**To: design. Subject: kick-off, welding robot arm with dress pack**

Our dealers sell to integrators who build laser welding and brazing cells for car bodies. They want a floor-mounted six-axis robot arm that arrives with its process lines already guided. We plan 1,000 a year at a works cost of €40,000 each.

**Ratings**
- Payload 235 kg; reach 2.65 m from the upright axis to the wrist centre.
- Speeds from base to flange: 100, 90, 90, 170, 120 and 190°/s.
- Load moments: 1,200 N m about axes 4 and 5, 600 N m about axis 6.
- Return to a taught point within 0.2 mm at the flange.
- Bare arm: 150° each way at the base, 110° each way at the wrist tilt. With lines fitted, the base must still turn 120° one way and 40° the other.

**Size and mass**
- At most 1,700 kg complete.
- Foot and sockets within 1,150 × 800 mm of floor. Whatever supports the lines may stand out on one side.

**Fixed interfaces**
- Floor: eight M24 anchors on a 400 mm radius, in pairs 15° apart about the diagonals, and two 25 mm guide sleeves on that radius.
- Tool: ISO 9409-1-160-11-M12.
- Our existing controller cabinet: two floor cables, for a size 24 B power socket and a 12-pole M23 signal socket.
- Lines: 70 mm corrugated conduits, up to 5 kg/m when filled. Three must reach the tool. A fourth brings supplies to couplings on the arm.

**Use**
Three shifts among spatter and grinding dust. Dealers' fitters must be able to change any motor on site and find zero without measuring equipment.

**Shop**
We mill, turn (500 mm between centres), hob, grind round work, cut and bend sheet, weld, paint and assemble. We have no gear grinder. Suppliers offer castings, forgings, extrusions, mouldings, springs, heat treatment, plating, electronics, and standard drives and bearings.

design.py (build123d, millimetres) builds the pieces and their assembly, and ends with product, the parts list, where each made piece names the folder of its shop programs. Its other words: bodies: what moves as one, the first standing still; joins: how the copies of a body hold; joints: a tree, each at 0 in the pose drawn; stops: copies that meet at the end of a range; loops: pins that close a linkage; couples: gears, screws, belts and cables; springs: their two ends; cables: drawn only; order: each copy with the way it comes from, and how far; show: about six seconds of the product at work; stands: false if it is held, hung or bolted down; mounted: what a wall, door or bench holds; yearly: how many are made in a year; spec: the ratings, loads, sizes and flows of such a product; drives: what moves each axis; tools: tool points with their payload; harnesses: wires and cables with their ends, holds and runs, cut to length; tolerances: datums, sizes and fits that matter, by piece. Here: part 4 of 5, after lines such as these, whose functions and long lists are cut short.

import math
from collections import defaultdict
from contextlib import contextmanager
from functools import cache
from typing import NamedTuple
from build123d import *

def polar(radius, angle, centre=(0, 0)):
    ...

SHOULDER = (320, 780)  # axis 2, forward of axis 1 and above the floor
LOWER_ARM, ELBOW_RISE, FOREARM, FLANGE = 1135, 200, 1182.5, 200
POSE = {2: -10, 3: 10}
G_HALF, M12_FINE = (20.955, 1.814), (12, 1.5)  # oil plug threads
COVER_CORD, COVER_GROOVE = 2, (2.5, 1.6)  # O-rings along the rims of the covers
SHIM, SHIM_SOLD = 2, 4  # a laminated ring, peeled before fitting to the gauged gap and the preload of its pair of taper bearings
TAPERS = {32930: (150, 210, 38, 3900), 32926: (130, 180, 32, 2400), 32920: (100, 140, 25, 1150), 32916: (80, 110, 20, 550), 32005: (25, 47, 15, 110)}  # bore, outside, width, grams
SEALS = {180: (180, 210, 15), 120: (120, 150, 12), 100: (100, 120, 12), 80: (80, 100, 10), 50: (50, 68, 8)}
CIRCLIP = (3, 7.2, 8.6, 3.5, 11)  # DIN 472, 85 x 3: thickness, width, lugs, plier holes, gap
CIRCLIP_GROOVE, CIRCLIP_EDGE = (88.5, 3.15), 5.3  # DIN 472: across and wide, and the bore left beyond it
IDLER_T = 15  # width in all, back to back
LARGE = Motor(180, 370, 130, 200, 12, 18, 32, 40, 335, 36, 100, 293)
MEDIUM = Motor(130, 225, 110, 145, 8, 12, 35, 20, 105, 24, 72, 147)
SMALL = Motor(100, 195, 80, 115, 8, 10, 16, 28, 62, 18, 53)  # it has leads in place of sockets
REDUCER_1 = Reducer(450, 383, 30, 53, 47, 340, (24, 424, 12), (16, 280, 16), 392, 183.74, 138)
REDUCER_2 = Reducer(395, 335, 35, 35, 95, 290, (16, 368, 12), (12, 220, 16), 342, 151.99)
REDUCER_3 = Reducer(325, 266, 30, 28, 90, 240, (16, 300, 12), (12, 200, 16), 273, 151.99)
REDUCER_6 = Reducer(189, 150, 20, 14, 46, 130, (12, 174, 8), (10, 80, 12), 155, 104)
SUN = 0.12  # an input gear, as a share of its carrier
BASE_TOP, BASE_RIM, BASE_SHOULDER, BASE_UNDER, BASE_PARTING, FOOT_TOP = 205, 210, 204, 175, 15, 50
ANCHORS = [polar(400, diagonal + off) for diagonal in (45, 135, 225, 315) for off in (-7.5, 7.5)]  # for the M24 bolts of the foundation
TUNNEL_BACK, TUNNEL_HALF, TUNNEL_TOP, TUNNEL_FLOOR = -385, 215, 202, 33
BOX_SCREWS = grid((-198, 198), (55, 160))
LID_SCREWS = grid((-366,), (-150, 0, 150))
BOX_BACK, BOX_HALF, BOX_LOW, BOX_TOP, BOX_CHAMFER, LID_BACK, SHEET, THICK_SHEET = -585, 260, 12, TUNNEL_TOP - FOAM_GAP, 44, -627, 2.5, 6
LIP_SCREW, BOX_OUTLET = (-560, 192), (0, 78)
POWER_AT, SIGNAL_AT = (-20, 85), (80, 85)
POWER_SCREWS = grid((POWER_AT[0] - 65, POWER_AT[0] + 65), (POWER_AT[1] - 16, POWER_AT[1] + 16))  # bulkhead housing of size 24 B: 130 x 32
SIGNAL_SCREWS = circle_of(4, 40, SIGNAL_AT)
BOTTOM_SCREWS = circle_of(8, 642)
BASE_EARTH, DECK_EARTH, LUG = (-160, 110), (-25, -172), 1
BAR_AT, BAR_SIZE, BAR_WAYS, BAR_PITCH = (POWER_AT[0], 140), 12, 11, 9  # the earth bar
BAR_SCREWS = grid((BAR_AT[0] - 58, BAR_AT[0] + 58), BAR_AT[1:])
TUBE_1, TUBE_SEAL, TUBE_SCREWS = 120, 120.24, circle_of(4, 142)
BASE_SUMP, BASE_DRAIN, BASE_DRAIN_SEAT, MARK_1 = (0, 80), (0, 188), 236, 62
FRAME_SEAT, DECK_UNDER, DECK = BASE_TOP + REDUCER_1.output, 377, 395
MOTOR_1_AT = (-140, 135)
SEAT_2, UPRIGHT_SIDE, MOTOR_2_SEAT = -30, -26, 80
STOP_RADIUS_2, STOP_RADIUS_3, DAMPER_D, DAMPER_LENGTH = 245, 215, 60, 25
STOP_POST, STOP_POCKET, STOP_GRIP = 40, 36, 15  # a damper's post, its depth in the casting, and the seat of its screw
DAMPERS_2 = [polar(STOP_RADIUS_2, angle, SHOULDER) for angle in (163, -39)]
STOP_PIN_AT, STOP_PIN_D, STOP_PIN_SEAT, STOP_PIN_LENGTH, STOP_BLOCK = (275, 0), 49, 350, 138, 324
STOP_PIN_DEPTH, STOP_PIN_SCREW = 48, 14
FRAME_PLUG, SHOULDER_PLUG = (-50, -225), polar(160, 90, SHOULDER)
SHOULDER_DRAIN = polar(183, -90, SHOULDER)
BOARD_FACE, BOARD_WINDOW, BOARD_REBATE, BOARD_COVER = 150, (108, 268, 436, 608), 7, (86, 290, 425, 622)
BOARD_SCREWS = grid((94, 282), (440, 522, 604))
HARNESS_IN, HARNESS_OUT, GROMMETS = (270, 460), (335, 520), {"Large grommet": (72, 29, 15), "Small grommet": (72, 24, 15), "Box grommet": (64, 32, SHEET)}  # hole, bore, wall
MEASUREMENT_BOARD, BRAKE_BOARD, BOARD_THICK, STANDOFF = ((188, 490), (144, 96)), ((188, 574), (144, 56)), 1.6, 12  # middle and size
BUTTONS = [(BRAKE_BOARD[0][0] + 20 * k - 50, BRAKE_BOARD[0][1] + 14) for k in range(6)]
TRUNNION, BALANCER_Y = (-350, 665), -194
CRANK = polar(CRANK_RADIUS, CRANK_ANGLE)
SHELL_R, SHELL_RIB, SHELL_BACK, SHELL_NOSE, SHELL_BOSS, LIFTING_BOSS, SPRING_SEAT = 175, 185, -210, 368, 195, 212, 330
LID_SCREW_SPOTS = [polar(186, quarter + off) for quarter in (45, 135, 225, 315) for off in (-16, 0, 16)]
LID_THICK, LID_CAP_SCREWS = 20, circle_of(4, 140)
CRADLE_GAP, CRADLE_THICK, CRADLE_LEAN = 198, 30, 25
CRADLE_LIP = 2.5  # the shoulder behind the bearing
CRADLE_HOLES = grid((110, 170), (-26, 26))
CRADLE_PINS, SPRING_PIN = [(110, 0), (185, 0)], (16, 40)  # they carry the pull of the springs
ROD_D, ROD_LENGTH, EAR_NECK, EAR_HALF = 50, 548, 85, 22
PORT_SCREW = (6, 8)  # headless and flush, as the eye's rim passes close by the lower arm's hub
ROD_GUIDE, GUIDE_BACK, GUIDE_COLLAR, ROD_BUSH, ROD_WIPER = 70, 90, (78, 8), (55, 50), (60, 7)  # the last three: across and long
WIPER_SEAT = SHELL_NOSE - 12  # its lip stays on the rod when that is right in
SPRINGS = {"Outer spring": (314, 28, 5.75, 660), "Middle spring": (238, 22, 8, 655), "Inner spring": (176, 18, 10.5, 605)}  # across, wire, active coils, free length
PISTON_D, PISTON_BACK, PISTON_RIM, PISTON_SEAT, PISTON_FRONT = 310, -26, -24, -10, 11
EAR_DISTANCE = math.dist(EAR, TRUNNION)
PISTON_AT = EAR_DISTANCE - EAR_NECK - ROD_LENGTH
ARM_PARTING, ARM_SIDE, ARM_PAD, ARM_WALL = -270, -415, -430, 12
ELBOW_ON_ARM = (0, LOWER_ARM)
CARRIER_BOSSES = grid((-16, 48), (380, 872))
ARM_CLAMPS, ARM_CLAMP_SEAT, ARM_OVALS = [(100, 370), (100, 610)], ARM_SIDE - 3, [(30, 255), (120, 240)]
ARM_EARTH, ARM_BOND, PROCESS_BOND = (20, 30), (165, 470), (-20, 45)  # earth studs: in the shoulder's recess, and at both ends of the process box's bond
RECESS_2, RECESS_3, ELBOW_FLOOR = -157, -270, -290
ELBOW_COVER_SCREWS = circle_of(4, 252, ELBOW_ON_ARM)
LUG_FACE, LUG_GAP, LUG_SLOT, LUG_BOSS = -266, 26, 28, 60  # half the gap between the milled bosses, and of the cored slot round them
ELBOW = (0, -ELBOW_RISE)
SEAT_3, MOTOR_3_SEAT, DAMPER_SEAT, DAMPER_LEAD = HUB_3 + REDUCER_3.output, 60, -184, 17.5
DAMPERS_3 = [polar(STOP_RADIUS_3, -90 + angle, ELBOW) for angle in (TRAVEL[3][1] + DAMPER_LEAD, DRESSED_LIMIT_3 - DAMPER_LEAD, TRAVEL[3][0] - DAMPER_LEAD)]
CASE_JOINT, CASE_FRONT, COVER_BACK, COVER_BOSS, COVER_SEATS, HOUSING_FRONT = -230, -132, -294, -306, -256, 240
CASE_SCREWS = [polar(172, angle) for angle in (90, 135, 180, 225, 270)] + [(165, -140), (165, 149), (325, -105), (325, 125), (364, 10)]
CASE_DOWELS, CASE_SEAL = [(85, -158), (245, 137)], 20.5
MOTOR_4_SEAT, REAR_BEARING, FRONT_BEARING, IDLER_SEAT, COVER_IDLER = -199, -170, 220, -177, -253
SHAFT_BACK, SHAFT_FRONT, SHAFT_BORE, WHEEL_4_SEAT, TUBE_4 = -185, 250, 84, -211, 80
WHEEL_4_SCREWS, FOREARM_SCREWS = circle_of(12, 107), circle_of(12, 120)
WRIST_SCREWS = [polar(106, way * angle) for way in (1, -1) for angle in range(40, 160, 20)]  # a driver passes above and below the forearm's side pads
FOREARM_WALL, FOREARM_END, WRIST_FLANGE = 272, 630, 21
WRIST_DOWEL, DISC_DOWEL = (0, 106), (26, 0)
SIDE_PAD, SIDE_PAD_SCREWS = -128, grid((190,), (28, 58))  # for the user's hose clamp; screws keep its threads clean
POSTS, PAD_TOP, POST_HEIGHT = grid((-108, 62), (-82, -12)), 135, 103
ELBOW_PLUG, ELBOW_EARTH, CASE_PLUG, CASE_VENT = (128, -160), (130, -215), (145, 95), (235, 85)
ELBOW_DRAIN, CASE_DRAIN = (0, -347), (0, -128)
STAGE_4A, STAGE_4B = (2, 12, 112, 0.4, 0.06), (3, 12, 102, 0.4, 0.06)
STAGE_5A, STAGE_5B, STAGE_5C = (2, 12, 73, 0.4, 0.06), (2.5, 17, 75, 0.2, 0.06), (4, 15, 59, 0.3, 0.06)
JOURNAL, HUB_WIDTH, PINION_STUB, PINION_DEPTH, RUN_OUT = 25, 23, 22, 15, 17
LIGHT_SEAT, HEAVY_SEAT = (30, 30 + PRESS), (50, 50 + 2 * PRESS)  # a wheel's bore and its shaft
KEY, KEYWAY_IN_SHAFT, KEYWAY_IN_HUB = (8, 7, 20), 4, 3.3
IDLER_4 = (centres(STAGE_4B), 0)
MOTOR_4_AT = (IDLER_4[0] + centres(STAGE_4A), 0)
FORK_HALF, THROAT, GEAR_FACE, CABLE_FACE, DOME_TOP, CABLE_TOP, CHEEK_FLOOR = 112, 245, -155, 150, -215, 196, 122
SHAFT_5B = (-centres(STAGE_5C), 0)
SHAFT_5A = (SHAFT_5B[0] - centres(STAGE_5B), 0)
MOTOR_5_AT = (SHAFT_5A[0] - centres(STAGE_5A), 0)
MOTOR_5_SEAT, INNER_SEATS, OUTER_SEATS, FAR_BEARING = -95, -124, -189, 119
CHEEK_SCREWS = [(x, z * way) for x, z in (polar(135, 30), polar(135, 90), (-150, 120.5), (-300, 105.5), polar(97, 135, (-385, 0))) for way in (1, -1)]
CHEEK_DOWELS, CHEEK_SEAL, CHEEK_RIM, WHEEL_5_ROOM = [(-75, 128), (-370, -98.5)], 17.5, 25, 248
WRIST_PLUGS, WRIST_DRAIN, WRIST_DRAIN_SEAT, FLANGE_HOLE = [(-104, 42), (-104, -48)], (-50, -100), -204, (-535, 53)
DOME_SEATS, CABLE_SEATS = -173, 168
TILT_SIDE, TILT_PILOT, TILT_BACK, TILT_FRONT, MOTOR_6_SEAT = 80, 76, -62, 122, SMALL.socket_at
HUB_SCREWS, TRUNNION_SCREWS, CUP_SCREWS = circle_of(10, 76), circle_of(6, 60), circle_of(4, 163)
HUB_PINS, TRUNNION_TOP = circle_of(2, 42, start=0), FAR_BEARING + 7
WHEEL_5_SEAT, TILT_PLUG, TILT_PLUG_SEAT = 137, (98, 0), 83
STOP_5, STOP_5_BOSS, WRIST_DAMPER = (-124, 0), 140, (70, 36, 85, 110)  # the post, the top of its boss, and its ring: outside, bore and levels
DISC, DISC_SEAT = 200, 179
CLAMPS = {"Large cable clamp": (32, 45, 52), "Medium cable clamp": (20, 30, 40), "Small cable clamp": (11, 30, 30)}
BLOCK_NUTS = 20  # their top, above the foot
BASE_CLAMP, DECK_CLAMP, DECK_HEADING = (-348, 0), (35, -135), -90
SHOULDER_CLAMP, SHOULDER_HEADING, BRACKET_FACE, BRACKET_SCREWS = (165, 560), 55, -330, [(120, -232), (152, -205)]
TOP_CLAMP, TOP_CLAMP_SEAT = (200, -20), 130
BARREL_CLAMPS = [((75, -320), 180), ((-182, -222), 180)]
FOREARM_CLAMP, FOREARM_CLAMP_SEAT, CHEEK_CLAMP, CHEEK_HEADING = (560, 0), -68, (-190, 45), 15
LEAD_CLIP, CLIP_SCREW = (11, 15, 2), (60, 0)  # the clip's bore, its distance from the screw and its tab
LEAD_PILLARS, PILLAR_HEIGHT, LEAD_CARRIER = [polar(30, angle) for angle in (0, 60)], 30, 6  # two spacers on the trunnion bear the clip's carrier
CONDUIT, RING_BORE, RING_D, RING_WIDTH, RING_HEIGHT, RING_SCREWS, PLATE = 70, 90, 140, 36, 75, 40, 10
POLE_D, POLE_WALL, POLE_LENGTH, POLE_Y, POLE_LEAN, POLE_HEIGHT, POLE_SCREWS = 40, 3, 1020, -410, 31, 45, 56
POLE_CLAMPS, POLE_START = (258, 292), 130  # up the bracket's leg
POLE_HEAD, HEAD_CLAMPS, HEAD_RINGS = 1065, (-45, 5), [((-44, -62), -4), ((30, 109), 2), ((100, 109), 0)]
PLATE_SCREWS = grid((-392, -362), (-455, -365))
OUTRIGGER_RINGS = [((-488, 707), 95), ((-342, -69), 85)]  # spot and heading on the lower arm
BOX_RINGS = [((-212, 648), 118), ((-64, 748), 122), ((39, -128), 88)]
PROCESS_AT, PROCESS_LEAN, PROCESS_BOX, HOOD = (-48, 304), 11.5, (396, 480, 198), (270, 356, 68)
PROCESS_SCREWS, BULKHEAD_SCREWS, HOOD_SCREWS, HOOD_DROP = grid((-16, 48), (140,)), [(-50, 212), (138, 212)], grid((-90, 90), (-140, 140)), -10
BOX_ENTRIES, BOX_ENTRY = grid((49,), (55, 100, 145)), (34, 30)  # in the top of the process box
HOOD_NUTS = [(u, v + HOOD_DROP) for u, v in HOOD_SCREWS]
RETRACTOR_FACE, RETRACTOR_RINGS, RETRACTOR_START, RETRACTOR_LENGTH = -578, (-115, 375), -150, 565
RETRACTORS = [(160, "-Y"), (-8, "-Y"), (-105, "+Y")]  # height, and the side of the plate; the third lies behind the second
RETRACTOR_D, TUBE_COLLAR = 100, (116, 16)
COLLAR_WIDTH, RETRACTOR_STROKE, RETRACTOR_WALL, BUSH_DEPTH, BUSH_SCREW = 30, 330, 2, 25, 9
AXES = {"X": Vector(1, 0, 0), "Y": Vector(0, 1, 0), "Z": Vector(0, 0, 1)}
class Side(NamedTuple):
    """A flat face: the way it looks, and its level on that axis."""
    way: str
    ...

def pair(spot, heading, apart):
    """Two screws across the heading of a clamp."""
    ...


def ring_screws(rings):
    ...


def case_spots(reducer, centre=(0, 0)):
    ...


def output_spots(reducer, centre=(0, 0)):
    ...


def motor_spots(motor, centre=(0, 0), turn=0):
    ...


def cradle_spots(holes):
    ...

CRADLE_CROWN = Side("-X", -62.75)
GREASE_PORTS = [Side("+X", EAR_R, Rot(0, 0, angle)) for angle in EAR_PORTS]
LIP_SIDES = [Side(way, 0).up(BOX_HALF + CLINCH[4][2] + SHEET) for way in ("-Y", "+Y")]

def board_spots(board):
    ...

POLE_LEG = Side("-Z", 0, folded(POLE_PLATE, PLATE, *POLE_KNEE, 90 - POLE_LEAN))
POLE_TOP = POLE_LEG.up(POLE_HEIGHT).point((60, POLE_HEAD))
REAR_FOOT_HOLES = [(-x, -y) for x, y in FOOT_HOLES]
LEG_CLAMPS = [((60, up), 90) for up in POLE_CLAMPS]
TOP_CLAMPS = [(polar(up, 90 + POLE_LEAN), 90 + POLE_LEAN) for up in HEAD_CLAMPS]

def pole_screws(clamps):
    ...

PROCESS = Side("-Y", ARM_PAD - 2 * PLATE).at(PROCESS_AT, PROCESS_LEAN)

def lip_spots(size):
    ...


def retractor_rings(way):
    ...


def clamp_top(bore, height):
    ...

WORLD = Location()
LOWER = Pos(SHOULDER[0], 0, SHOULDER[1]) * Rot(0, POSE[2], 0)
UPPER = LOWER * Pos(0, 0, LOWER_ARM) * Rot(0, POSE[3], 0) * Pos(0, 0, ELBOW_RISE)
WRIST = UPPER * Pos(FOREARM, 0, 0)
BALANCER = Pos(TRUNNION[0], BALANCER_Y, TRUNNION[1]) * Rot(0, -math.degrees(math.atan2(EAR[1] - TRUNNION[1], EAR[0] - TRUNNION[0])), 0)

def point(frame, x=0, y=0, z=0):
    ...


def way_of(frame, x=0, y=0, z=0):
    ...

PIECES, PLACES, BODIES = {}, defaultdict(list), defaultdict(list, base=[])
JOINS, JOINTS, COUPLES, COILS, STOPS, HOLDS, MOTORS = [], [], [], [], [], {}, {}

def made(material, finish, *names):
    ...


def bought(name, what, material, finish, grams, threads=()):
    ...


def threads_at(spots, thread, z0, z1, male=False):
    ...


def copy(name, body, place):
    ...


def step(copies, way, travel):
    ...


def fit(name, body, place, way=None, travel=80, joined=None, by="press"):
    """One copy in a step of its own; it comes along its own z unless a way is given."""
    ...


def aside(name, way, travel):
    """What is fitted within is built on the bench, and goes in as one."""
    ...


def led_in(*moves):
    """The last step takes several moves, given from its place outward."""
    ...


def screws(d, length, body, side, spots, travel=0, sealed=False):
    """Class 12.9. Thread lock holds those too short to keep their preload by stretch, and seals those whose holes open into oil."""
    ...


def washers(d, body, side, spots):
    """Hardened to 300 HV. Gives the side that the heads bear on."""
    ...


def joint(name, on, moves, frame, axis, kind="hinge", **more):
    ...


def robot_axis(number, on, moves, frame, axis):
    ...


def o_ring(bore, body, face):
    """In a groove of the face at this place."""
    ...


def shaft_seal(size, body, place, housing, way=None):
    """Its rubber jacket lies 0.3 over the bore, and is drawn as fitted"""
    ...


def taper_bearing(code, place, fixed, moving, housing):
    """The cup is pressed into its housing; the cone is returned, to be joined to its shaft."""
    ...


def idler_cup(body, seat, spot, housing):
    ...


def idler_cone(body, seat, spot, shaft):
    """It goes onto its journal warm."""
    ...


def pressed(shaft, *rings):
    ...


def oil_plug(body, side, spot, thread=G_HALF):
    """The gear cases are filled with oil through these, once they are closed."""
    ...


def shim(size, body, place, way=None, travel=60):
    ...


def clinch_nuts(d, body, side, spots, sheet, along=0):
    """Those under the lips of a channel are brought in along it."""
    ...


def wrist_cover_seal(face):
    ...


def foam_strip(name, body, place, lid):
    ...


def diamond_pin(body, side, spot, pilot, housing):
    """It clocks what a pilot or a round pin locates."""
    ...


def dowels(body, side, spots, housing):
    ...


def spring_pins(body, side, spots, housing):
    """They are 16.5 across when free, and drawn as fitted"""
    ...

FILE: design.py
def dampers(body, side, spots):
    ring = bought("Damper", f"polyurethane damper ring {DAMPER_D} x {STOP_POST} x {DAMPER_LENGTH}, 95 Shore A", "TPU", "black rubber", 48)
    for number, spot in enumerate(spots, 1):
        with aside(f"stop {number} of the {body}", side.normal, 80):
            fit("Stop post", body, side.at(spot))
            fit(ring, body, side.at(spot), -side.normal)
    screws(12, 70, body, side.up(STOP_GRIP), spots)


def grommet(hold, name, body, place, wall):
    d, bore, thick = GROMMETS[name]
    bought(name, f"split rubber cable grommet {d}, bore {bore}", "rubber NBR", "black rubber", d ** 2 * (thick + 8) / 1150)
    rubber = fit(name, body, place, travel=25, joined=wall, by="snap")
    HOLDS[hold] = {"by": rubber, "after": rubber, "at": point(place, z=-thick / 2), "along": way_of(place, z=1)}


def earth_stud(body, side, spot, heading):
    """On a face that is masked from the paint. Gives the end of its wire, which rises from the face toward the heading."""
    name = bought("Earth stud", "earthing screw M6 x 10 with captive serrated lock washer", "steel", "zinc steel", 5, threads_at([(0, 0)], 6, 0, -10, True))
    stud, along = fit(name, body, side.up(LUG).at(spot), travel=25), side.point(polar(1, heading, spot)) - side.point(spot)
    return {"on": stud, "after": stud, "by": "ring M6", "at": list(side.point(spot)), "out": list((along + side.normal * 0.6).normalized()), "row": list(side.normal)}


def cable_clamp(hold, name, body, side, spot, heading, through=None, moves=()):
    """Two screws close it and hold it down. A block is closed round the harness where this hangs out of the casting, drawn in with it, and held by one screw from behind a wall of the thickness given."""
    (bore, height, apart), place = CLAMPS[name], side.at(spot, heading)
    top, foot = clamp_top(bore, height), threads_at([(0, 0)], 8, 0, 17)
    if through:
        block = bought(name.replace("clamp", "block"), f"split cable block clamp with nuts, bore {bore}", "PA6", "black plastic", 3 * bore, foot + threads_at(pair((0, 0), 0, apart), 6, 0, BLOCK_NUTS))
        with aside(f"{hold} block", side.normal, 20):
            clamp = fit(block, body, place)
            screws(6, top - 10, body, side.up(top), pair(spot, heading, apart))
        led_in(*moves)
        screws(8, 5 * math.floor(through / 5) + 15, body, side.up(-through).flipped(), [spot])
    else:
        clamp = fit(bought(name, f"split cable block clamp, bore {bore}", "PA6", "black plastic", 3 * bore, foot), body, place, travel=20)
        screws(6, top + 10, body, side.up(top), pair(spot, heading, apart))
    HOLDS[hold] = {"by": clamp, "after": f"@{hold} block" if through else clamp, "at": point(place, z=height), "along": way_of(place, x=1)}


SLEEVES = {"Conduit sleeve": ("sliding", "#b9b9b9"), "Grip sleeve": ("gripping", "#b9b9b9"), "End sleeve": ("gripping", "#b5651d")}


def ring_clamps(body, side, rings, sleeves=()):
    """Rings on the face of a plate, screwed from behind it, each with its sleeve. Gives the middle of each, with x along its bore."""
    feet, middles = threads_at(pair((0, 0), 0, RING_SCREWS), 8, 0, 17), []
    for k, (spot, heading) in enumerate(rings):
        place = side.at(spot, heading)
        middles.append(place * Pos(0, 0, RING_HEIGHT))
        if sleeves:
            kind, colour = SLEEVES[sleeves[k]]
            what = f"hinged ring clamp with {kind} sleeve for corrugated conduit {CONDUIT}"
            ring = bought("Conduit ring" if kind == "sliding" else "End ring", what, "PA6-GF30", "#34323f plastic", 420, feet)
            step([copy(ring, body, place), copy(bought(sleeves[k], what, "PA6", f"{colour} plastic", 130), body, middles[-1] * Rot(0, 90, 0))], side.normal, 30)
        else:
            fit(bought("Tube ring", f"hinged ring clamp {RETRACTOR_D}", "PA6-GF30", "#34323f plastic", 350, feet), body, place, travel=30)
    screws(8, 25, body, side.up(-PLATE).flipped(), ring_screws(rings))
    return middles


def pipe_clamps(body, side, clamps, plate=PLATE):
    name = bought("Pipe clamp", f"split pipe clamp {POLE_D}", "aluminium 6061-T6", "#4a4a58 paint", 260, threads_at(pair((0, 0), 0, POLE_SCREWS), 8, 0, 17))
    copies = [fit(name, body, side.at(*clamp), travel=30) for clamp in clamps]
    screws(8, 5 * (plate // 5) + 15, body, side.up(-plate).flipped(), pole_screws(clamps))
    return copies


REDUCERS = {  # unit, ratio, rated and peak N m, kg
    1: (REDUCER_1, 185, 3136, 7840, 80), 2: (REDUCER_2, 203.5, 7000, 17500, 102), 3: (REDUCER_3, 192.75, 4900, 12250, 57), 6: (REDUCER_6, 121, 784, 1960, 9.3)}
CENTRE_GEAR_KG = 6.5
MOTOR_SIZES = {  # name, kW, rated and peak N m, brake N m, kg
    LARGE: ("Large", 7.5, 42, 110, 60, 32), MEDIUM: ("Medium", 3.5, 19, 50, 24, 14), SMALL: ("Small", 1.8, 7, 20, 9, 6.5)}


def reducer_name(number):
    _, ratio, rated, _, _ = REDUCERS[number]
    return f"{'hollow ' * (number == 1)}two-stage cycloidal reducer with angular main bearings, {rated} N m, ratio {ratio:g}"


def fit_reducer(number, seat, centre, case_body, carrier_body, turn=0):
    reducer, kg, place = REDUCERS[number][0], REDUCERS[number][4], seat.at(centre)
    thread, what = reducer.output_screws[2], reducer_name(number)
    holes = threads_at(output_spots(reducer), thread, reducer.output, reducer.output - 2 * thread)
    kg -= CENTRE_GEAR_KG if reducer.hollow else 0
    with aside(f"reducer {number}", seat.normal, 150):
        parts = [copy(bought(f"Reducer {number} case", what, "steel", PAINT, 280 * kg), case_body, place), copy(bought(f"Reducer {number} carrier", what, "steel", "ground steel", 710 * kg, holes), carrier_body, seat.at(centre, turn))]
        if reducer.hollow:
            parts.append(copy(bought("Reducer 1 centre gear", what, "steel", "ground steel", 1000 * CENTRE_GEAR_KG), "centre gear", place))
        step(parts, seat.normal, 0)
        o_ring(reducer.case_seal, case_body, seat.flipped().at(centre))
        o_ring(reducer.output_seal, carrier_body, seat.up(reducer.output).at(centre))
    screws(reducer.case_screws[2], reducer.flange + (20 if reducer.case_screws[2] > 10 else 15), case_body, seat.up(reducer.flange), case_spots(reducer, centre))


def fit_motor(number, motor, seat, centre, socket_turn, body, pinion=None, pinion_turn=0):
    """The motor goes in with its gear on. A pinion is pressed in with the motor's lid off and the rotor's rear end on an anvil, which spares the bearings."""
    size, kw, rated, peak, brake, kg = MOTOR_SIZES[motor]
    what = f"AC servo motor 400 V {kw} kW, {rated} N m rated, {peak} N m peak, with resolver, PTC and 24 V spring brake {brake} N m"
    place, turning = seat.flipped().at(centre, socket_turn), f"rotor {number}"
    shares = (("housing", "aluminium", PAINT, 0.2), ("stator", "steel", "copper", 0.41), ("brake", "steel", "blackened steel", 0.11), ("resolver", "steel", "zinc steel", 0.02), ("rotor", "steel", "ground steel", 0.26))
    with aside(f"motor {number}", seat.normal, 300):
        parts = step([copy(bought(f"{size} motor {part}", what, material, finish, 1000 * kg * share), turning if part == "rotor" else body, place) for part, material, finish, share in shares], seat.normal, 0)
        name = pinion or bought(f"Reducer {number} input gear", reducer_name(number), "steel", "ground steel", 700 if motor is LARGE else 80)
        gear = fit(name, turning, seat.flipped().at(centre, pinion_turn) if pinion else place, joined=parts[-1])  # an input gear is keyed, and held on by the draw bolt that comes with it
        o_ring(motor.pilot + 5, body, place)
    screws(motor.screw, {LARGE: 35, MEDIUM: 25, SMALL: 20}[motor], body, seat.up(motor.flange), motor_spots(motor, centre, socket_turn), sealed=True)
    joint(turning, body, turning, place, AXES[seat.way[1]])
    MOTORS[number] = dict(housing=parts[0], stator=parts[1], rotor=parts[-1], gear=gear, out=way_of(place, x=1),
                          sockets=[point(place, motor.socket_out, 0, -back) for back in (motor.socket_at, motor.resolver_at)])


def meshed(turn, teeth, mate_teeth, toward):
    """The angle of a gear that meshes with one at the angle turn, and lies toward the given angle from it."""
    return toward + 180 + 180 / mate_teeth - (turn - toward) * teeth / mate_teeth


def key_and_wheel(wheel, body, shaft, place, span, wheel_seat=LIGHT_SEAT):
    """The wheel is shrunk on. The key is tight in its P9 seat, and drawn at its nominal size"""
    fit(bought("Key", "parallel key DIN 6885 A 8 x 7 x 20", "steel C45", "steel", 8), body, place * Pos(wheel_seat[0] / 2 - KEYWAY_IN_SHAFT, 0, span - 1 - HUB_WIDTH / 2), way_of(place, x=1), 10, shaft)
    fit(wheel, body, place * Pos(0, 0, span - 1 - HUB_WIDTH), joined=shaft)


def spur_stage(stage, fast, slow, pinion, wheel):
    COUPLES.append({"follows": fast, "drive": slow, "ratio": -stage[2] / stage[1], "between": [pinion, wheel]})


PAINT, DARK, GREY = "#cfcfd0 paint", "#47464b paint", "#77787b paint"
made("ductile iron", PAINT, "Base", "Frame", "Lower arm", "Arm housing", "Forearm", "Wrist housing", "Tilt housing", "Balancer shell", "Balancer lid", "Balancer ear", "Cradle")
made("ductile iron", "cast iron", "Arm shaft", "Balancer piston")
made("aluminium A356", PAINT, "Gear cover", "Wrist gear cover", "Wrist cable cover", "Motor cup")
made("case-hardening steel 16MnCr5", "ground steel", "Arm wheel", "Arm pinion shaft", "Arm intermediate wheel", "Tilt wheel", "First wrist pinion shaft", "Second wrist pinion shaft",
     "First wrist wheel", "Second wrist wheel", "Wrist motor pinion")
made("alloy steel 42CrMo4", "steel", "Tilt trunnion", "Trunnion pin", "Ear shaft", "Stop post", "Wrist stop post")
made("steel C45", "steel", "Ear spacer", "Ear ring", "Base protection tube", "Arm protection tube", "Rod guide")
made("steel C45", "zinc steel", "Tool disc", "Stop pin")
made("hardened shaft steel", "chrome", "Balancer rod")
made("spring steel", "blackened steel", *SPRINGS, "Retractor spring")
made("aluminium 6061-T6", PAINT, "Cradle cap")
made("aluminium 6061-T6", "#0b0b0c paint", "Retractor tube", "Retractor bush")
PIECES["Retractor nose"] = {**PIECES["Retractor bush"], "finish": GREY}
made("aluminium 6061-T6", "#2a7fa8 paint", "Bulkhead")
made("aluminium 6061-T6", DARK, "Post", "Pole head", "Carrier plate", "Box plate")
made("aluminium 6061-T6", GREY, "Wrist plate")
made("aluminium 6061-T6", "#0a6a0a paint", "Retractor plate")
made("mild steel S235", PAINT, "Connector box", "Connector box floor", "Connector box lid", "Board cover", "Button guard", "Elbow cover", "Harness bracket", "Lid cap", "Lead carrier", "Bottom plate")
made("structural steel S355", GREY, "Foot plate", "Pole bracket", "Pole strut", "Pole", "Retractor bracket")
made("structural steel S355", "#a9b2b8 paint", "Flange clamp", "Flange clamp arm")
made("mild steel S235", DARK, "Process box", "Process box cover", "Hood cover")
made("mild steel S235", "#2a7fa8 paint", "Hood")
made("FR4", "green", "Measurement board", "Brake release board")

# ---------------------------------------------------------------- axis 1
robot_axis(1, "base", "frame", Pos(0, 0, FRAME_SEAT), AXES["Z"])
with aside("foot", (0, 0, 1), 100):
    fit("Frame", "frame", WORLD)
    shaft_seal(SEALS[120], "frame", Pos(0, 0, DECK_UNDER + 2), "Frame-1", (0, 0, -1))
    fit_reducer(1, Side("-Z", FRAME_SEAT), (0, 0), "frame", "base")
    fit("Stop pin", "frame", Side("-Z", STOP_PIN_SEAT).at(STOP_PIN_AT))
    screws(8, 30, "frame", Side("+X", STOP_BLOCK), [(0, STOP_PIN_SEAT + STOP_PIN_SCREW)], sealed=True)
    fit("Base", "base", WORLD, (0, 0, -1), 150)
    screws(16, 55, "base", Side("-Z", BASE_UNDER), output_spots(REDUCER_1))
    o_ring(TUBE_SEAL, "base", Side("-Z", BASE_UNDER).at())
    fit("Base protection tube", "base", WORLD, (0, 0, -1), 400)
    screws(6, 16, "base", Side("-Z", BASE_UNDER - 6), TUBE_SCREWS)
    fit("Bottom plate", "base", WORLD, (0, 0, -1))
    screws(6, 12, "base", Side("-Z", BASE_PARTING - SHEET), BOTTOM_SCREWS, 25)
    oil_plug("base", Side("+Y", BASE_DRAIN_SEAT), BASE_DRAIN)
joint("centre gear", "frame", "centre gear", Pos(0, 0, FRAME_SEAT + 30), AXES["Z"])
fit_motor(1, LARGE, Side("+Z", DECK), MOTOR_1_AT, 45, "frame")
oil_plug("frame", Side("+Z", DECK), FRAME_PLUG)
fit("Harness bracket", "frame", WORLD)
screws(8, 16, "frame", Side("+Z", DECK + THICK_SHEET), BRACKET_SCREWS)

# ---------------------------------------------------------------- axis 2
robot_axis(2, "frame", "lower arm", LOWER * Pos(0, SEAT_2, 0), AXES["Y"])
fit_reducer(2, Side("-Y", SEAT_2), SHOULDER, "frame", "lower arm", -POSE[2])
dampers("frame", Side("-Y", SEAT_2), DAMPERS_2)
fit("Lower arm", "lower arm", LOWER, (0, -1, 0), 40)
screws(16, 55, "lower arm", Side("-Y", RECESS_2, LOWER), output_spots(REDUCER_2))
fit_motor(2, LARGE, Side("+Y", MOTOR_2_SEAT), SHOULDER, -90, "frame")
oil_plug("frame", Side("+Y", MOTOR_2_SEAT), SHOULDER_PLUG)
oil_plug("frame", Side("+Y", BOARD_FACE), SHOULDER_DRAIN)

# ---------------------------------------------------------------- axes 3 and 4
robot_axis(3, "lower arm", "arm housing", UPPER * Pos(0, SEAT_3, -ELBOW_RISE), AXES["Y"])
robot_axis(4, "arm housing", "forearm", UPPER, way_of(UPPER, x=1))
joint("arm idler", "arm housing", "arm idler", UPPER * Pos(IDLER_SEAT, *IDLER_4), way_of(UPPER, x=1))
AHEAD, BEHIND = Side("+X", 0, UPPER), Side("-X", 0, UPPER)
IDLER_TURN = meshed(0, STAGE_4B[2], STAGE_4B[1], 0) - 180
IDLER_INNER, IDLER_OUTER = Side("-X", IDLER_SEAT, UPPER), Side("+X", COVER_IDLER, UPPER)
with aside("upper arm", (0, 1, 0), 150):
    fit("Arm housing", "arm housing", UPPER)
    front_cone = taper_bearing(32930, AHEAD.up(FRONT_BEARING - TAPERS[32930][2]).at(), "arm housing", "forearm", "Arm housing-1")
    shaft_seal(SEALS[180], "arm housing", AHEAD.up(HOUSING_FRONT - 16).at(), "Arm housing-1")
    fit("Arm shaft", "forearm", AHEAD.at(), travel=450)
    pressed("Arm shaft-1", front_cone, taper_bearing(32926, Side("-X", REAR_BEARING + TAPERS[32926][2], UPPER).at(), "arm housing", "forearm", "Arm housing-1"))
    idler_cup("arm housing", IDLER_INNER, IDLER_4, "Arm housing-1")
    with aside("arm idler", BEHIND.normal, 120):
        idler = fit("Arm pinion shaft", "arm idler", IDLER_INNER.at(IDLER_4, IDLER_TURN))
        idler_cone("arm idler", IDLER_INNER, IDLER_4, idler)
    shim(126, "forearm", Side("-X", REAR_BEARING, UPPER).at())
    fit("Arm wheel", "forearm", AHEAD.at(), BEHIND.normal, 100)  # with flange sealant on the end of the shaft
    screws(10, 45, "forearm", Side("-X", WHEEL_4_SEAT, UPPER), WHEEL_4_SCREWS)
    fit("Arm protection tube", "forearm", AHEAD.at(), BEHIND.normal, joined="Arm wheel-1")
    key_and_wheel("Arm intermediate wheel", "arm idler", idler, IDLER_INNER.at(IDLER_4, IDLER_TURN), IDLER_SEAT - COVER_IDLER)
    idler_cone("arm idler", IDLER_OUTER, IDLER_4, idler)
    fit_motor(4, MEDIUM, Side("+X", MOTOR_4_SEAT, UPPER), MOTOR_4_AT, 180, "arm housing", "Wrist motor pinion", meshed(IDLER_TURN, STAGE_4A[2], STAGE_4A[1], 0))
    dowels("arm housing", Side("-X", CASE_JOINT, UPPER), CASE_DOWELS, "Arm housing-1")
    with aside("gear cover", BEHIND.normal, 130):
        fit("Gear cover", "arm housing", UPPER)
        fit(bought("Gear cover seal", f"O-ring 445 x {COVER_CORD}, nbr", "rubber NBR", "black rubber", 6), "arm housing", AHEAD.up(CASE_JOINT + COVER_CORD / 2 - COVER_GROOVE[1]).at(), travel=20)
        shim(37, "arm housing", AHEAD.up(COVER_IDLER - IDLER_T - SHIM).at(IDLER_4))
        idler_cup("arm housing", IDLER_OUTER, IDLER_4, "Gear cover-1")
        shaft_seal(SEALS[80], "arm housing", Side("-X", COVER_BOSS + 12, UPPER).at(), "Gear cover-1")
    screws(8, 45, "arm housing", Side("-X", COVER_SEATS, UPPER), CASE_SCREWS)
    for spot, thread in ((CASE_DRAIN, G_HALF), (CASE_PLUG, G_HALF), (CASE_VENT, M12_FINE)):
        oil_plug("arm housing", Side("-X", COVER_BACK + 1, UPPER), spot, thread)
    fit("Forearm", "forearm", UPPER, AHEAD.normal)
    screws(12, 40, "forearm", AHEAD.up(FOREARM_WALL), FOREARM_SCREWS, 420)
    fit_reducer(3, Side("-Y", SEAT_3, UPPER), ELBOW, "arm housing", "lower arm", POSE[3])
    dampers("arm housing", Side("-Y", DAMPER_SEAT, UPPER), DAMPERS_3)
screws(16, 55, "lower arm", Side("-Y", RECESS_3, LOWER), output_spots(REDUCER_3, ELBOW_ON_ARM))
fit("Elbow cover", "lower arm", LOWER, (0, -1, 0), 150)
screws(6, 12, "lower arm", Side("-Y", ELBOW_FLOOR - SHEET, LOWER), ELBOW_COVER_SCREWS)
fit_motor(3, LARGE, Side("+Y", MOTOR_3_SEAT, UPPER), ELBOW, 0, "arm housing")
LAST_OF_ARM = screws(8, 16, "arm housing", Side("-Y", SIDE_PAD, UPPER), SIDE_PAD_SCREWS)[-1]

# ---------------------------------------------------------------- what holds the motor harness
# The harness is threaded now, from the frame outward: up the lower arm and through the forearm, and down through the base. Its blocks follow, then its clamps.
ARM_INSIDE = Side("+Y", ARM_SIDE + ARM_WALL, LOWER)
for hold, spot in zip(("arm head", "arm foot"), ARM_CLAMPS[::-1]):
    cable_clamp(hold, "Large cable clamp", "lower arm", ARM_INSIDE, spot, 90, ARM_INSIDE.level - ARM_CLAMP_SEAT, [(0, 90, 0), ARM_INSIDE.point() - ARM_INSIDE.point(spot), (0, -220, 0)])
cable_clamp("forearm", "Medium cable clamp", "forearm", Side("+Y", FOREARM_CLAMP_SEAT, UPPER), FOREARM_CLAMP, 0, 10, [(0, 20, 0), AHEAD.normal * 120])
cable_clamp("base", "Large cable clamp", "base", Side("+Z", TUNNEL_FLOOR), BASE_CLAMP, 0, TUNNEL_FLOOR - BASE_PARTING, [(0, 0, 10), (-80, 0, 0)])
cable_clamp("deck", "Large cable clamp", "frame", Side("+Z", DECK), DECK_CLAMP, DECK_HEADING)
cable_clamp("shoulder", "Large cable clamp", "frame", Side("-Y", BRACKET_FACE), SHOULDER_CLAMP, SHOULDER_HEADING)
cable_clamp("top", "Large cable clamp", "arm housing", Side("+Z", TOP_CLAMP_SEAT, UPPER), TOP_CLAMP, 90)
for hold, (spot, heading) in zip(("barrel", "tail"), BARREL_CLAMPS):
    cable_clamp(hold, "Medium cable clamp", "arm housing", Side("+Y", MOTOR_3_SEAT, UPPER), spot, heading)
grommet("entry", "Large grommet", "frame", Side("-Y", UPRIGHT_SIDE).at(HARNESS_IN), "Frame-1")
grommet("exit", "Small grommet", "frame", Side("+Y", BOARD_FACE).at(HARNESS_OUT), "Frame-1")
EARTHS = {"frame earth": earth_stud("frame", Side("+Z", DECK), DECK_EARTH, -90), "lower arm earth": earth_stud("lower arm", Side("-Y", RECESS_2, LOWER), ARM_EARTH, 70),
          "arm earth": earth_stud("arm housing", Side("+Y", MOTOR_3_SEAT, UPPER), ELBOW_EARTH, 0)}
with aside("connector box", (-1, 0, 0), 80):  # it goes over the tails, whose contacts then snap into the sockets
    box = fit("Connector box", "base", WORLD)
    clinch_nuts(4, "base", Side("+X", BOX_BACK + SHEET), POWER_SCREWS + SIGNAL_SCREWS, box)
    for way in ("-Y", "+Y"):
        clinch_nuts(4, "base", Side(way, 0).up(BOX_HALF), [LIP_SCREW], box)
    floor = fit("Connector box floor", "base", WORLD, (0, 0, -1), 200, box, "weld")
    bought("Earth bar", f"brass earth bar, {BAR_WAYS} screw terminals for 10 mm2", "brass", "brass", 150, threads_at([(u - BAR_AT[0], 0) for u, _ in BAR_SCREWS], 6, 0, BAR_SIZE))
    fit("Earth bar", "base", Side("+X", BOX_BACK + SHEET).at(BAR_AT), (0, 0, 1))  # the wall is masked under it
    screws(6, 12, "base", Side("-X", BOX_BACK), BAR_SCREWS)
screws(6, 16, "base", Side("-X", TUNNEL_BACK - 2 * SHEET), BOX_SCREWS)

grommet("outlet", "Box grommet", "base", Side("-X", TUNNEL_BACK - 2 * SHEET).at(BOX_OUTLET), floor)
EARTHS["base earth"] = earth_stud("base", Side("-X", TUNNEL_BACK + 2), BASE_EARTH, 30)
bought("Power socket", "modular heavy-duty panel socket, size 24 B, 500 V, 20 contacts of 40 A, 8 of 16 A, leading PE contact on its frame and housing, with flange gasket", "aluminium", GREY, 480)
fit("Power socket", "base", Side("-X", BOX_BACK).at(POWER_AT))
fit(bought("Signal socket", "M23 panel socket, 12 poles, with flange gasket", "brass", "nickel", 70), "base", Side("-X", BOX_BACK).at(SIGNAL_AT))
screws(4, 10, "base", Side("-X", BOX_BACK - 5), POWER_SCREWS + SIGNAL_SCREWS)

# ---------------------------------------------------------------- balancer
ALONG, EAR_PLACE = Side("+X", 0, BALANCER), Side("-Y", 0, BALANCER).at((EAR_DISTANCE, 0))
BACKWARD = list(-ALONG.normal)
joint("balancer swing", "frame", "balancer", BALANCER, AXES["Y"], range=[-30, 18])
joint("balancer stroke", "balancer", "balancer rod", BALANCER * Pos(SHELL_NOSE, 0, 0), ALONG.normal, "slide", range=[-10, 221])
# A press holds the piston in, through the hole in the lid, until the ear shaft is fitted.
with aside("balancer", way_of(BALANCER, -1, 0, 0.3), 500):
    fit("Balancer shell", "balancer", BALANCER)
    with aside("rod guide", ALONG.normal, 300):
        guide = fit("Rod guide", "balancer", ALONG.at(), joined="Balancer shell-1")
        for end in (ALONG.up(GUIDE_BACK).flipped(), ALONG.up(WIPER_SEAT)):
            fit(bought("Rod bush", "wrapped dry bush ISO 3547, 50 x 55 x 50, PTFE on sintered bronze", "steel", "bronze", 155), "balancer", end.up(-ROD_BUSH[1]).at(), joined=guide)
        fit(bought("Rod wiper", "metal-cased rod wiper 50 x 60 x 7/10, nbr", "rubber NBR", "black rubber", 18), "balancer", ALONG.up(WIPER_SEAT).at(), joined=guide)
    for way in ("-Y", "+Y"):
        fit("Trunnion pin", "balancer", Side(way, 0, BALANCER).up(SHELL_BOSS).at(), joined="Balancer shell-1")
    for name in SPRINGS:
        spring = fit(name, "balancer", ALONG.up(PISTON_AT + PISTON_SEAT).at(), BACKWARD, 600)
        COILS.append({"copy": spring, "from": ["balancer", point(BALANCER, SPRING_SEAT)], "to": ["balancer rod", point(BALANCER, PISTON_AT + PISTON_SEAT)]})
    with aside("piston and rod", BACKWARD, 650):
        fit("Balancer rod", "balancer rod", ALONG.up(PISTON_AT).at())
        fit("Balancer piston", "balancer rod", ALONG.up(PISTON_AT).at(), BACKWARD)
        screws(20, 55, "balancer rod", ALONG.up(PISTON_AT + PISTON_BACK).flipped(), [(0, 0)])
    PIECES["Rod stud"] = {"bought": "ROD M20x55"}  # class 10.9, with thread lock at both ends
    fit("Rod stud", "balancer rod", ALONG.up(EAR_DISTANCE - EAR_NECK + 25).at())
    with aside("ear", ALONG.normal, 60):
        fit("Balancer ear", "balancer rod", EAR_PLACE)
        what = "spherical roller bearing 22208, 40 x 80 x 23"
        step([copy(bought("Ear bearing outer ring", what, "bearing steel 100Cr6", "ground steel", 220), "balancer rod", EAR_PLACE * Pos(0, 0, -11.5)),
              copy(bought("Ear bearing inner ring", what, "bearing steel 100Cr6", "ground steel", 310), "lower arm", EAR_PLACE * Pos(0, 0, -11.5))], (0, -1, 0), 50)
        pressed("Balancer ear-1", "Ear bearing outer ring-1")  # a push fit, shut in by the ear ring
        PIECES["Grease plug with thread lock"] = {"bought": "ISO4026 M{}x{}".format(*PORT_SCREW), "finish": "blackened steel"}
        for port in GREASE_PORTS:
            fit("Grease plug with thread lock", "balancer rod", EAR_PLACE * port.at(), travel=12)
        fit("Ear ring", "balancer rod", EAR_PLACE, joined="Balancer ear-1")
        for place, seat in ((EAR_PLACE, "Ear ring-1"), (EAR_PLACE * Rot(180, 0, 0), "Balancer ear-1")):
            shaft_seal(SEALS[50], "balancer rod", place * Pos(0, 0, 13), seat)
            fit("Ear spacer", "lower arm", place)
    lid = Side("-X", SHELL_BACK, BALANCER)
    fit("Balancer lid", "balancer", lid.at())
    screws(12, 40, "balancer", lid.up(LID_THICK), LID_SCREW_SPOTS)
for number, ear in enumerate((Side("-Y", BALANCER_Y - CRADLE_GAP), Side("+Y", BALANCER_Y + CRADLE_GAP)), 1):
    spring_pins("frame", ear, cradle_spots(CRADLE_PINS), "Frame-1")
    cradle = fit("Cradle", "frame", ear.at(TRUNNION, CRADLE_LEAN - 90), travel=28)
    screws(16, 60, "frame", washers(16, "frame", ear.up(CRADLE_THICK), cradle_spots(CRADLE_HOLES)), cradle_spots(CRADLE_HOLES))
    screws(6, 10, "frame", CRADLE_CROWN._replace(frame=PLACES["Cradle"][-1]), [(0, 12)])
    what = "sealed deep groove ball bearing 6209, 45 x 85 x 19"
    outer, inner = step([copy(bought("Cradle bearing outer ring", what, "bearing steel 100Cr6", "ground steel", 200), "frame", ear.up(CRADLE_LIP).at(TRUNNION)),
                         copy(bought("Cradle bearing inner ring", what, "bearing steel 100Cr6", "ground steel", 220), "balancer", ear.up(CRADLE_LIP).at(TRUNNION))], ear.normal, 40)
    pressed(cradle, outer)  # a push fit, shut in by the circlip
    pressed(f"Trunnion pin-{number}", inner)
    fit(bought("Cradle circlip", "bore circlip DIN 472 85 x 3, groove 88.5 x 3.15", "spring steel", "blackened steel", 36), "frame", ear.up(CRADLE_THICK - CIRCLIP_EDGE - CIRCLIP[0]).at(TRUNNION), travel=20, joined=cradle, by="snap")
    fit("Cradle cap", "frame", ear.up(CRADLE_THICK).at(TRUNNION), travel=20, joined=cradle)
for place in (EAR_PLACE, EAR_PLACE * Rot(180, 0, 0)):  # each is peeled to the gap on its side, so that the eye stays in line with the rod
    shim(40, "lower arm", place * Pos(0, 0, LUG_GAP - SHIM - 0.05), (0, 0, 1), 120)
fit("Ear shaft", "lower arm", Side("-Y", LUG_FACE, LOWER).at(CRANK), travel=130)
screws(6, 16, "lower arm", Side("-Y", LUG_FACE - 6, LOWER), pair(CRANK, 0, 60))
fit("Lid cap", "balancer", lid.up(LID_THICK).at())
screws(8, 16, "balancer", lid.up(LID_THICK + THICK_SHEET), LID_CAP_SCREWS)

# ---------------------------------------------------------------- axes 5 and 6
robot_axis(5, "forearm", "tilt housing", WRIST, AXES["Y"])
robot_axis(6, "tilt housing", "tool disc", WRIST * Pos(TILT_FRONT, 0, 0), AHEAD.normal)
for name, (x, z) in (("first wrist shaft", SHAFT_5A), ("second wrist shaft", SHAFT_5B)):
    joint(name, "forearm", name, WRIST * Pos(x, INNER_SEATS, z), AXES["Y"])
RIGHT, LEFT = Side("-Y", 0, WRIST), Side("+Y", 0, WRIST)
TURN_5B = meshed(0, STAGE_5C[2], STAGE_5C[1], 180)
TURN_5A = meshed(TURN_5B, STAGE_5B[2], STAGE_5B[1], 180)
diamond_pin("forearm", AHEAD.up(FOREARM_END), WRIST_DOWEL, (0, 0), "Forearm-1")
with aside("wrist", AHEAD.normal, 60):
    fit("Wrist housing", "forearm", WRIST)
    post = fit("Wrist stop post", "forearm", LEFT.at(STOP_5), joined="Wrist housing-1")
    fit(bought("Wrist damper", "polyurethane damper ring 70 x 36 x 25, 95 Shore A", "TPU", "black rubber", 85), "forearm", LEFT.at(STOP_5), RIGHT.normal, 35, post, "snap")
    with aside("tilt unit", AHEAD.normal, 320):
        fit("Tilt housing", "tilt housing", WRIST)
        fit_reducer(6, Side("+X", TILT_FRONT, WRIST), (0, 0), "tilt housing", "tool disc")
        fit_motor(6, SMALL, Side("-X", MOTOR_6_SEAT, WRIST), (0, 0), 0, "tilt housing")
        fit("Motor cup", "tilt housing", WRIST, BEHIND.normal, 100)  # with flange sealant
        screws(6, 20, "tilt housing", Side("-X", TILT_BACK - 8, WRIST), CUP_SCREWS)
        oil_plug("tilt housing", Side("+Z", TILT_PLUG_SEAT, WRIST), TILT_PLUG, M12_FINE)  # axis 4 turns it down to drain
        diamond_pin("tool disc", Side("+X", TILT_FRONT + REDUCER_6.output, WRIST), DISC_DOWEL, (0, 0), "Reducer 6 carrier-1")
        fit("Tool disc", "tool disc", Side("+X", 0, WRIST).at())
        screws(12, 30, "tool disc", Side("+X", DISC_SEAT, WRIST), output_spots(REDUCER_6))
    shaft_seal(SEALS[100], "forearm", RIGHT.up(97).flipped().at(), "Wrist housing-1", RIGHT.normal)  # its lip faces the oil
    cone = taper_bearing(32920, RIGHT.up(-INNER_SEATS - TAPERS[32920][2]).at(), "forearm", "tilt housing", "Wrist housing-1")
    with aside("tilt wheel", RIGHT.normal, 120):  # with flange sealant on the end of its hub
        pressed(fit("Tilt wheel", "tilt housing", RIGHT.at()), cone)
        spring_pins("tilt housing", RIGHT.up(TILT_PILOT).flipped(), HUB_PINS, "Tilt wheel-1")
    screws(12, 80, "tilt housing", RIGHT.up(WHEEL_5_SEAT), HUB_SCREWS, sealed=True)
    shaft_seal(SEALS[80], "forearm", LEFT.up(96).flipped().at(), "Wrist housing-1", LEFT.normal)
    cone = taper_bearing(32916, LEFT.up(FAR_BEARING - TAPERS[32916][2]).at(), "forearm", "tilt housing", "Wrist housing-1")  # outside the oil bath: it is packed with grease
    shim(80, "tilt housing", LEFT.up(FAR_BEARING).at())
    pressed(fit("Tilt trunnion", "tilt housing", LEFT.at(), travel=100), cone)
    screws(8, 65, "tilt housing", LEFT.up(TRUNNION_TOP), TRUNNION_SCREWS)
    fit_motor(5, MEDIUM, Side("+Y", MOTOR_5_SEAT, WRIST), MOTOR_5_AT, 180, "forearm", "Wrist motor pinion", meshed(TURN_5A, STAGE_5A[2], STAGE_5A[1], 180))
    inner, outer, span = Side("-Y", INNER_SEATS, WRIST), Side("+Y", OUTER_SEATS, WRIST), INNER_SEATS - OUTER_SEATS
    for spot in (SHAFT_5A, SHAFT_5B):
        idler_cup("forearm", inner, spot, "Wrist housing-1")
    with aside("first wrist shaft", RIGHT.normal, 120):
        first = fit("First wrist pinion shaft", "first wrist shaft", outer.at(SHAFT_5A, TURN_5A))
        key_and_wheel("First wrist wheel", "first wrist shaft", first, outer.at(SHAFT_5A, TURN_5A), span)
        idler_cone("first wrist shaft", inner, SHAFT_5A, first)
    with aside("second wrist shaft", RIGHT.normal, 120):
        second = fit("Second wrist pinion shaft", "second wrist shaft", inner.at(SHAFT_5B, TURN_5B))
        key_and_wheel("Second wrist wheel", "second wrist shaft", second, inner.at(SHAFT_5B, TURN_5B), span, HEAVY_SEAT)
        for seat in (inner, outer):
            idler_cone("second wrist shaft", seat, SHAFT_5B, second)
    idler_cone("first wrist shaft", outer, SHAFT_5A, first)
    dowels("forearm", Side("-Y", GEAR_FACE, WRIST), CHEEK_DOWELS, "Wrist housing-1")
    with aside("wrist gear cover", RIGHT.normal, 100):
        fit("Wrist gear cover", "forearm", WRIST)
        wrist_cover_seal(Side("+Y", GEAR_FACE, WRIST))
        for spot in (SHAFT_5A, SHAFT_5B):
            shim(37, "forearm", outer.up(-IDLER_T - SHIM).at(spot))
            idler_cup("forearm", outer, spot, "Wrist gear cover-1")
    screws(6, 30, "forearm", Side("-Y", DOME_SEATS, WRIST), CHEEK_SCREWS)
    for spot in WRIST_PLUGS:
        oil_plug("forearm", Side("-Y", DOME_TOP + 1, WRIST), spot, M12_FINE)
    oil_plug("forearm", Side("-Y", WRIST_DRAIN_SEAT, WRIST), WRIST_DRAIN, M12_FINE)
    bought("Clip spacer", f"spacer sleeve 12 x 6.4 x {PILLAR_HEIGHT}", "steel", "zinc steel", 19)
    step([copy("Clip spacer", "tilt housing", LEFT.up(TRUNNION_TOP).at(spot)) for spot in LEAD_PILLARS], LEFT.normal, 40)
    fit("Lead carrier", "tilt housing", WRIST, LEFT.normal)
    perch = LEFT.up(TRUNNION_TOP + PILLAR_HEIGHT + LEAD_CARRIER)
    screws(6, 50, "tilt housing", perch, LEAD_PILLARS)
    clip = fit(bought("Lead clip", f"rubber-lined P-clip DIN 3016, {LEAD_CLIP[0]} x 12", "steel", "zinc steel", 6), "tilt housing", perch.at(CLIP_SCREW))
    screws(6, 8, "tilt housing", perch.up(LEAD_CLIP[2]), [CLIP_SCREW])
    CLIP_HOLD = {"by": clip, "after": clip, "at": point(perch.at(CLIP_SCREW), LEAD_CLIP[1], 0, LEAD_CLIP[0] / 2 + LEAD_CLIP[2]), "along": way_of(WRIST, z=1)}
    cable_clamp("cheek", "Small cable clamp", "forearm", LEFT.up(CHEEK_FLOOR), CHEEK_CLAMP, CHEEK_HEADING)
    CHEEK_HOLD = HOLDS.pop("cheek")
for spot in WRIST_SCREWS:
    from_the_side = BEHIND.normal * 48, AHEAD.point(spot) - AHEAD.point()
    seat = washers(12, "forearm", Side("-X", FOREARM_END - WRIST_FLANGE, UPPER), [spot])
    led_in(*from_the_side)
    screws(12, 45, "forearm", seat, [spot])
    led_in(*from_the_side)

CENTRE_RATIO = (2 * math.hypot(*MOTOR_1_AT) - SUN * REDUCER_1.carrier) / (SUN * REDUCER_1.carrier)
COUPLES += [{"follows": "centre gear", "drive": "axis 1", "ratio": -REDUCERS[1][1] / CENTRE_RATIO, "between": ["Reducer 1 centre gear-1", "Reducer 1 carrier-1"], "unit": True},
            {"follows": "rotor 1", "drive": "centre gear", "ratio": -CENTRE_RATIO, "between": [MOTORS[1]["gear"], "Reducer 1 centre gear-1"], "unit": True}]
COUPLES += [{"follows": f"rotor {n}", "drive": f"axis {n}", "ratio": REDUCERS[n][1] * (-1 if n == 3 else 1), "between": [MOTORS[n]["gear"], f"Reducer {n} carrier-1"], "unit": True} for n in (2, 3, 6)]
spur_stage(STAGE_4B, "arm idler", "axis 4", "Arm pinion shaft-1", "Arm wheel-1")
spur_stage(STAGE_4A, "rotor 4", "arm idler", "Wrist motor pinion-1", "Arm intermediate wheel-1")
spur_stage(STAGE_5C, "second wrist shaft", "axis 5", "Second wrist pinion shaft-1", "Tilt wheel-1")
spur_stage(STAGE_5B, "first wrist shaft", "second wrist shaft", "First wrist pinion shaft-1", "Second wrist wheel-1")
spur_stage(STAGE_5A, "rotor 5", "first wrist shaft", "Wrist motor pinion-2", "First wrist wheel-1")

# ---------------------------------------------------------------- boards and the covers over the harness
COVER_IN = Side("-Y", BOARD_FACE + SHEET)
PIECES["Standoff"] = {"bought": f"STANDOFF M3x{STANDOFF}"}
with aside("board cover", (0, 1, 0), 60):
    foam_strip("Board cover gasket", "frame", COVER_IN.up(SHEET).at(), fit("Board cover", "frame", WORLD))
    for spot in BUTTONS:
        fit(bought("Button cap", "silicone push button cap 12", "silicone", "black rubber", 1), "frame", COVER_IN.flipped().at(spot), travel=10, joined="Board cover-1", by="snap")
    for name, board in (("Measurement board", MEASUREMENT_BOARD), ("Brake release board", BRAKE_BOARD)):
        for spot in board_spots(board):
            fit("Standoff", "frame", COVER_IN.at(spot), (0, 1, 0), 20, "Board cover-1")
        fit(name, "frame", COVER_IN.up(STANDOFF).at(board[0]), travel=20)
        screws(3, 6, "frame", COVER_IN.up(STANDOFF + BOARD_THICK), board_spots(board))
screws(6, 12, "frame", COVER_IN.flipped(), BOARD_SCREWS[::3] + BOARD_SCREWS[1::3])
fit("Button guard", "frame", WORLD, (0, 1, 0), 20)
screws(6, 20, "frame", COVER_IN.flipped().up(THICK_SHEET), BOARD_SCREWS[2::3])
with aside("connector box lid", (-1, 0, 0), 300):
    foam_strip("Connector box gasket", "base", Side("-Z", TUNNEL_TOP).at(), fit("Connector box lid", "base", WORLD))
led_in((0, 0, 5), (-300, 0, 0))
screws(6, 12, "base", Side("+Z", TUNNEL_TOP + SHEET), LID_SCREWS)
for side in LIP_SIDES:
    screws(4, 10, "base", side, [LIP_SCREW])
with aside("wrist cable cover", LEFT.normal, 80):
    fit("Wrist cable cover", "forearm", WRIST)
    wrist_cover_seal(Side("-Y", CABLE_FACE, WRIST))
screws(6, 30, "forearm", LEFT.up(CABLE_SEATS), CHEEK_SCREWS)

# ---------------------------------------------------------------- dress pack
for spot in ANCHORS[4:6]:  # they fill the spot faces, so that the anchors clamp the plate on solid metal
    fit(bought("Anchor washer", "support washer DIN 988 S 28 x 40 x 2", "spring steel", "steel", 10), "base", Side("+Z", FOOT_TOP - 2).at(spot), travel=20)
fit("Foot plate", "base", WORLD, travel=30)
screws(10, 30, "base", Side("+Z", FOOT_TOP + PLATE), REAR_FOOT_HOLES)
with aside("pole bracket", (0, -1, 0), 200):
    fit("Pole bracket", "base", WORLD)
    fit("Pole strut", "base", WORLD, joined="Pole bracket-1", by="weld")  # MAG fillets on both sides
    leg_clamps = pipe_clamps("base", POLE_LEG, LEG_CLAMPS)
screws(8, 20, "base", Side("+Z", FOOT_TOP + 2 * PLATE), PLATE_SCREWS)
POLE_PLACE = POLE_LEG.up(POLE_HEIGHT).at((60, POLE_START), 90) * Rot(0, 90, 0)
fit("Pole", "base", POLE_PLACE, travel=200)
with aside("pole head", way_of(POLE_PLACE, z=1), 200):
    head = Side("+Y", -POLE_HEIGHT, Pos(POLE_TOP))
    fit("Pole head", "base", Pos(POLE_TOP))
    JOINS += [[clamp, "Pole-1", "clamp"] for clamp in leg_clamps + pipe_clamps("base", head, TOP_CLAMPS)]
    POLE_RINGS = ring_clamps("base", head.up(-PLATE).flipped(), HEAD_RINGS, ["Grip sleeve", "Grip sleeve", "Conduit sleeve"])
for end in (Side("-Z", 0, POLE_PLACE), Side("+Z", POLE_LENGTH, POLE_PLACE)):
    fit(bought("Tube plug", f"ribbed end cap for tube {POLE_D}", "HDPE", "#77787b plastic", 6), "base", end.at(), travel=15, joined="Pole-1")

CARRIER = Side("-Y", ARM_PAD - PLATE, LOWER)
with aside("carrier", CARRIER.normal, 100):
    fit("Carrier plate", "lower arm", LOWER)
    ARM_RINGS = ring_clamps("lower arm", CARRIER, OUTRIGGER_RINGS, ["Conduit sleeve"] * 2)
screws(12, 35, "lower arm", CARRIER, CARRIER_BOSSES[1::2])
BOX = LOWER * PROCESS
with aside("box plate", CARRIER.normal, 100):
    fit("Box plate", "lower arm", LOWER)
    END_RINGS = ring_clamps("lower arm", CARRIER.up(PLATE), BOX_RINGS, ["End sleeve"] * 3)
with aside("process box", CARRIER.normal, 250):
    clinch_nuts(6, "lower arm", Side("-Z", PROCESS_BOX[2] - 2 * SHEET, BOX), lip_spots(PROCESS_BOX), fit("Process box", "lower arm", BOX), PROCESS_BOX[1] + 20)
    clinch_nuts(6, "lower arm", Side("-X", PROCESS_BOX[0] / 2 - SHEET, BOX), [PROCESS_BOND], "Process box-1")
    fit("Bulkhead", "lower arm", BOX, way_of(BOX, y=1))
    screws(8, 16, "lower arm", Side("-Z", 0, BOX), BULKHEAD_SCREWS)
screws(12, 45, "lower arm", CARRIER.up(PLATE + SHEET), CARRIER_BOSSES[::2])
screws(8, 25, "lower arm", CARRIER.up(PLATE + SHEET), PROCESS_SCREWS)
BOND_ENDS = {"arm": earth_stud("lower arm", Side("-Y", ARM_CLAMP_SEAT, LOWER), ARM_BOND, -90), "box": earth_stud("lower arm", Side("+X", PROCESS_BOX[0] / 2, BOX), PROCESS_BOND, 0)}
with aside("process box cover", CARRIER.normal, 220):
    clinch_nuts(6, "lower arm", Side("-Z", PROCESS_BOX[2] - SHEET, BOX), HOOD_NUTS, fit("Process box cover", "lower arm", BOX))
    for u, v in BOX_ENTRIES:
        place = Side("+Y", PROCESS_BOX[1] / 2, BOX).at((u - PROCESS_BOX[0] / 2, PROCESS_BOX[2] - 2 * SHEET - v))
        fit(bought("Entry plug", "blind rubber grommet 34 x 30", "rubber EPDM", "black rubber", 9), "lower arm", place, travel=15, joined="Process box cover-1", by="snap")
screws(6, 10, "lower arm", Side("+Z", PROCESS_BOX[2], BOX), lip_spots(PROCESS_BOX))
HOOD_PLACE = BOX * Pos(0, HOOD_DROP, PROCESS_BOX[2])
with aside("hood", CARRIER.normal, 80):
    clinch_nuts(6, "lower arm", Side("-Z", HOOD[2] - 2 * SHEET, HOOD_PLACE), lip_spots(HOOD), fit("Hood", "lower arm", HOOD_PLACE), HOOD[1] + 20)
screws(6, 10, "lower arm", Side("+Z", SHEET, HOOD_PLACE), HOOD_SCREWS)
fit("Hood cover", "lower arm", HOOD_PLACE)
screws(6, 10, "lower arm", Side("+Z", HOOD[2], HOOD_PLACE), lip_spots(HOOD))

for spot in POSTS:
    fit("Post", "arm housing", Side("+Z", PAD_TOP, UPPER).at(spot))
fit("Retractor bracket", "arm housing", UPPER)
screws(10, 130, "arm housing", Side("+Z", PAD_TOP + POST_HEIGHT + PLATE, UPPER), POSTS)
RETRACTOR_SIDES = {"-Y": Side("-Y", RETRACTOR_FACE, UPPER), "+Y": Side("+Y", RETRACTOR_FACE + PLATE, UPPER)}
TUBES = []  # the rear end of each retractor tube, z along it
with aside("retractor", (0, -1, 0), 200):
    fit("Retractor plate", "arm housing", UPPER)
    for way, side in RETRACTOR_SIDES.items():
        ring_clamps("arm housing", side, retractor_rings(way))
    for number, (z, way) in enumerate(RETRACTORS, 1):
        rear, centre, collar = AHEAD.up(RETRACTOR_START), (RETRACTOR_SIDES[way].up(RING_HEIGHT).level, z), f"collar {number}"
        TUBES.append(rear.at(centre, -90))
        keeper = fit(bought("Tube collar", f"split clamp collar {RETRACTOR_D}", "PA6", "#77787b plastic", 50), "arm housing", AHEAD.up(RETRACTOR_RINGS[1] - RING_WIDTH / 2).flipped().at(centre), BEHIND.normal, 30)
        tube = fit("Retractor tube", "arm housing", TUBES[-1], travel=600)
        JOINS += [[f"Tube ring-{2 * number - k}", tube, "clamp"] for k in (0, 1)]
        JOINS.append([keeper, tube, "clamp"])
        stop_ring = fit("Retractor bush", "arm housing", TUBES[-1], BEHIND.normal)
        grip = fit(bought("Conduit collar", f"split spring collar for conduit {CONDUIT}", "PA6", "black plastic", 200), collar, rear.up(BUSH_DEPTH).at(centre), travel=600)
        spring = fit("Retractor spring", "arm housing", rear.up(BUSH_DEPTH + COLLAR_WIDTH).at(centre), travel=600)
        abutment = fit("Retractor nose", "arm housing", rear.up(RETRACTOR_LENGTH).flipped().at(centre, -90), AHEAD.normal)
        screws(6, 12, "arm housing", Side("+X", RETRACTOR_D / 2, TUBES[-1]), [(0, BUSH_SCREW), (0, RETRACTOR_LENGTH - BUSH_SCREW)])
        joint(f"retractor {number}", "arm housing", collar, rear.up(BUSH_DEPTH).at(centre), AHEAD.normal, "slide", range=[0, RETRACTOR_STROKE])
        STOPS += [{"joint": f"retractor {number}", "at": at, "between": [grip, bush]} for at, bush in ((0, stop_ring), (RETRACTOR_STROKE, abutment))]
        COILS.append({"copy": spring, "from": [collar, point(TUBES[-1], z=BUSH_DEPTH + COLLAR_WIDTH)], "to": ["arm housing", point(TUBES[-1], z=RETRACTOR_LENGTH - BUSH_DEPTH)]})
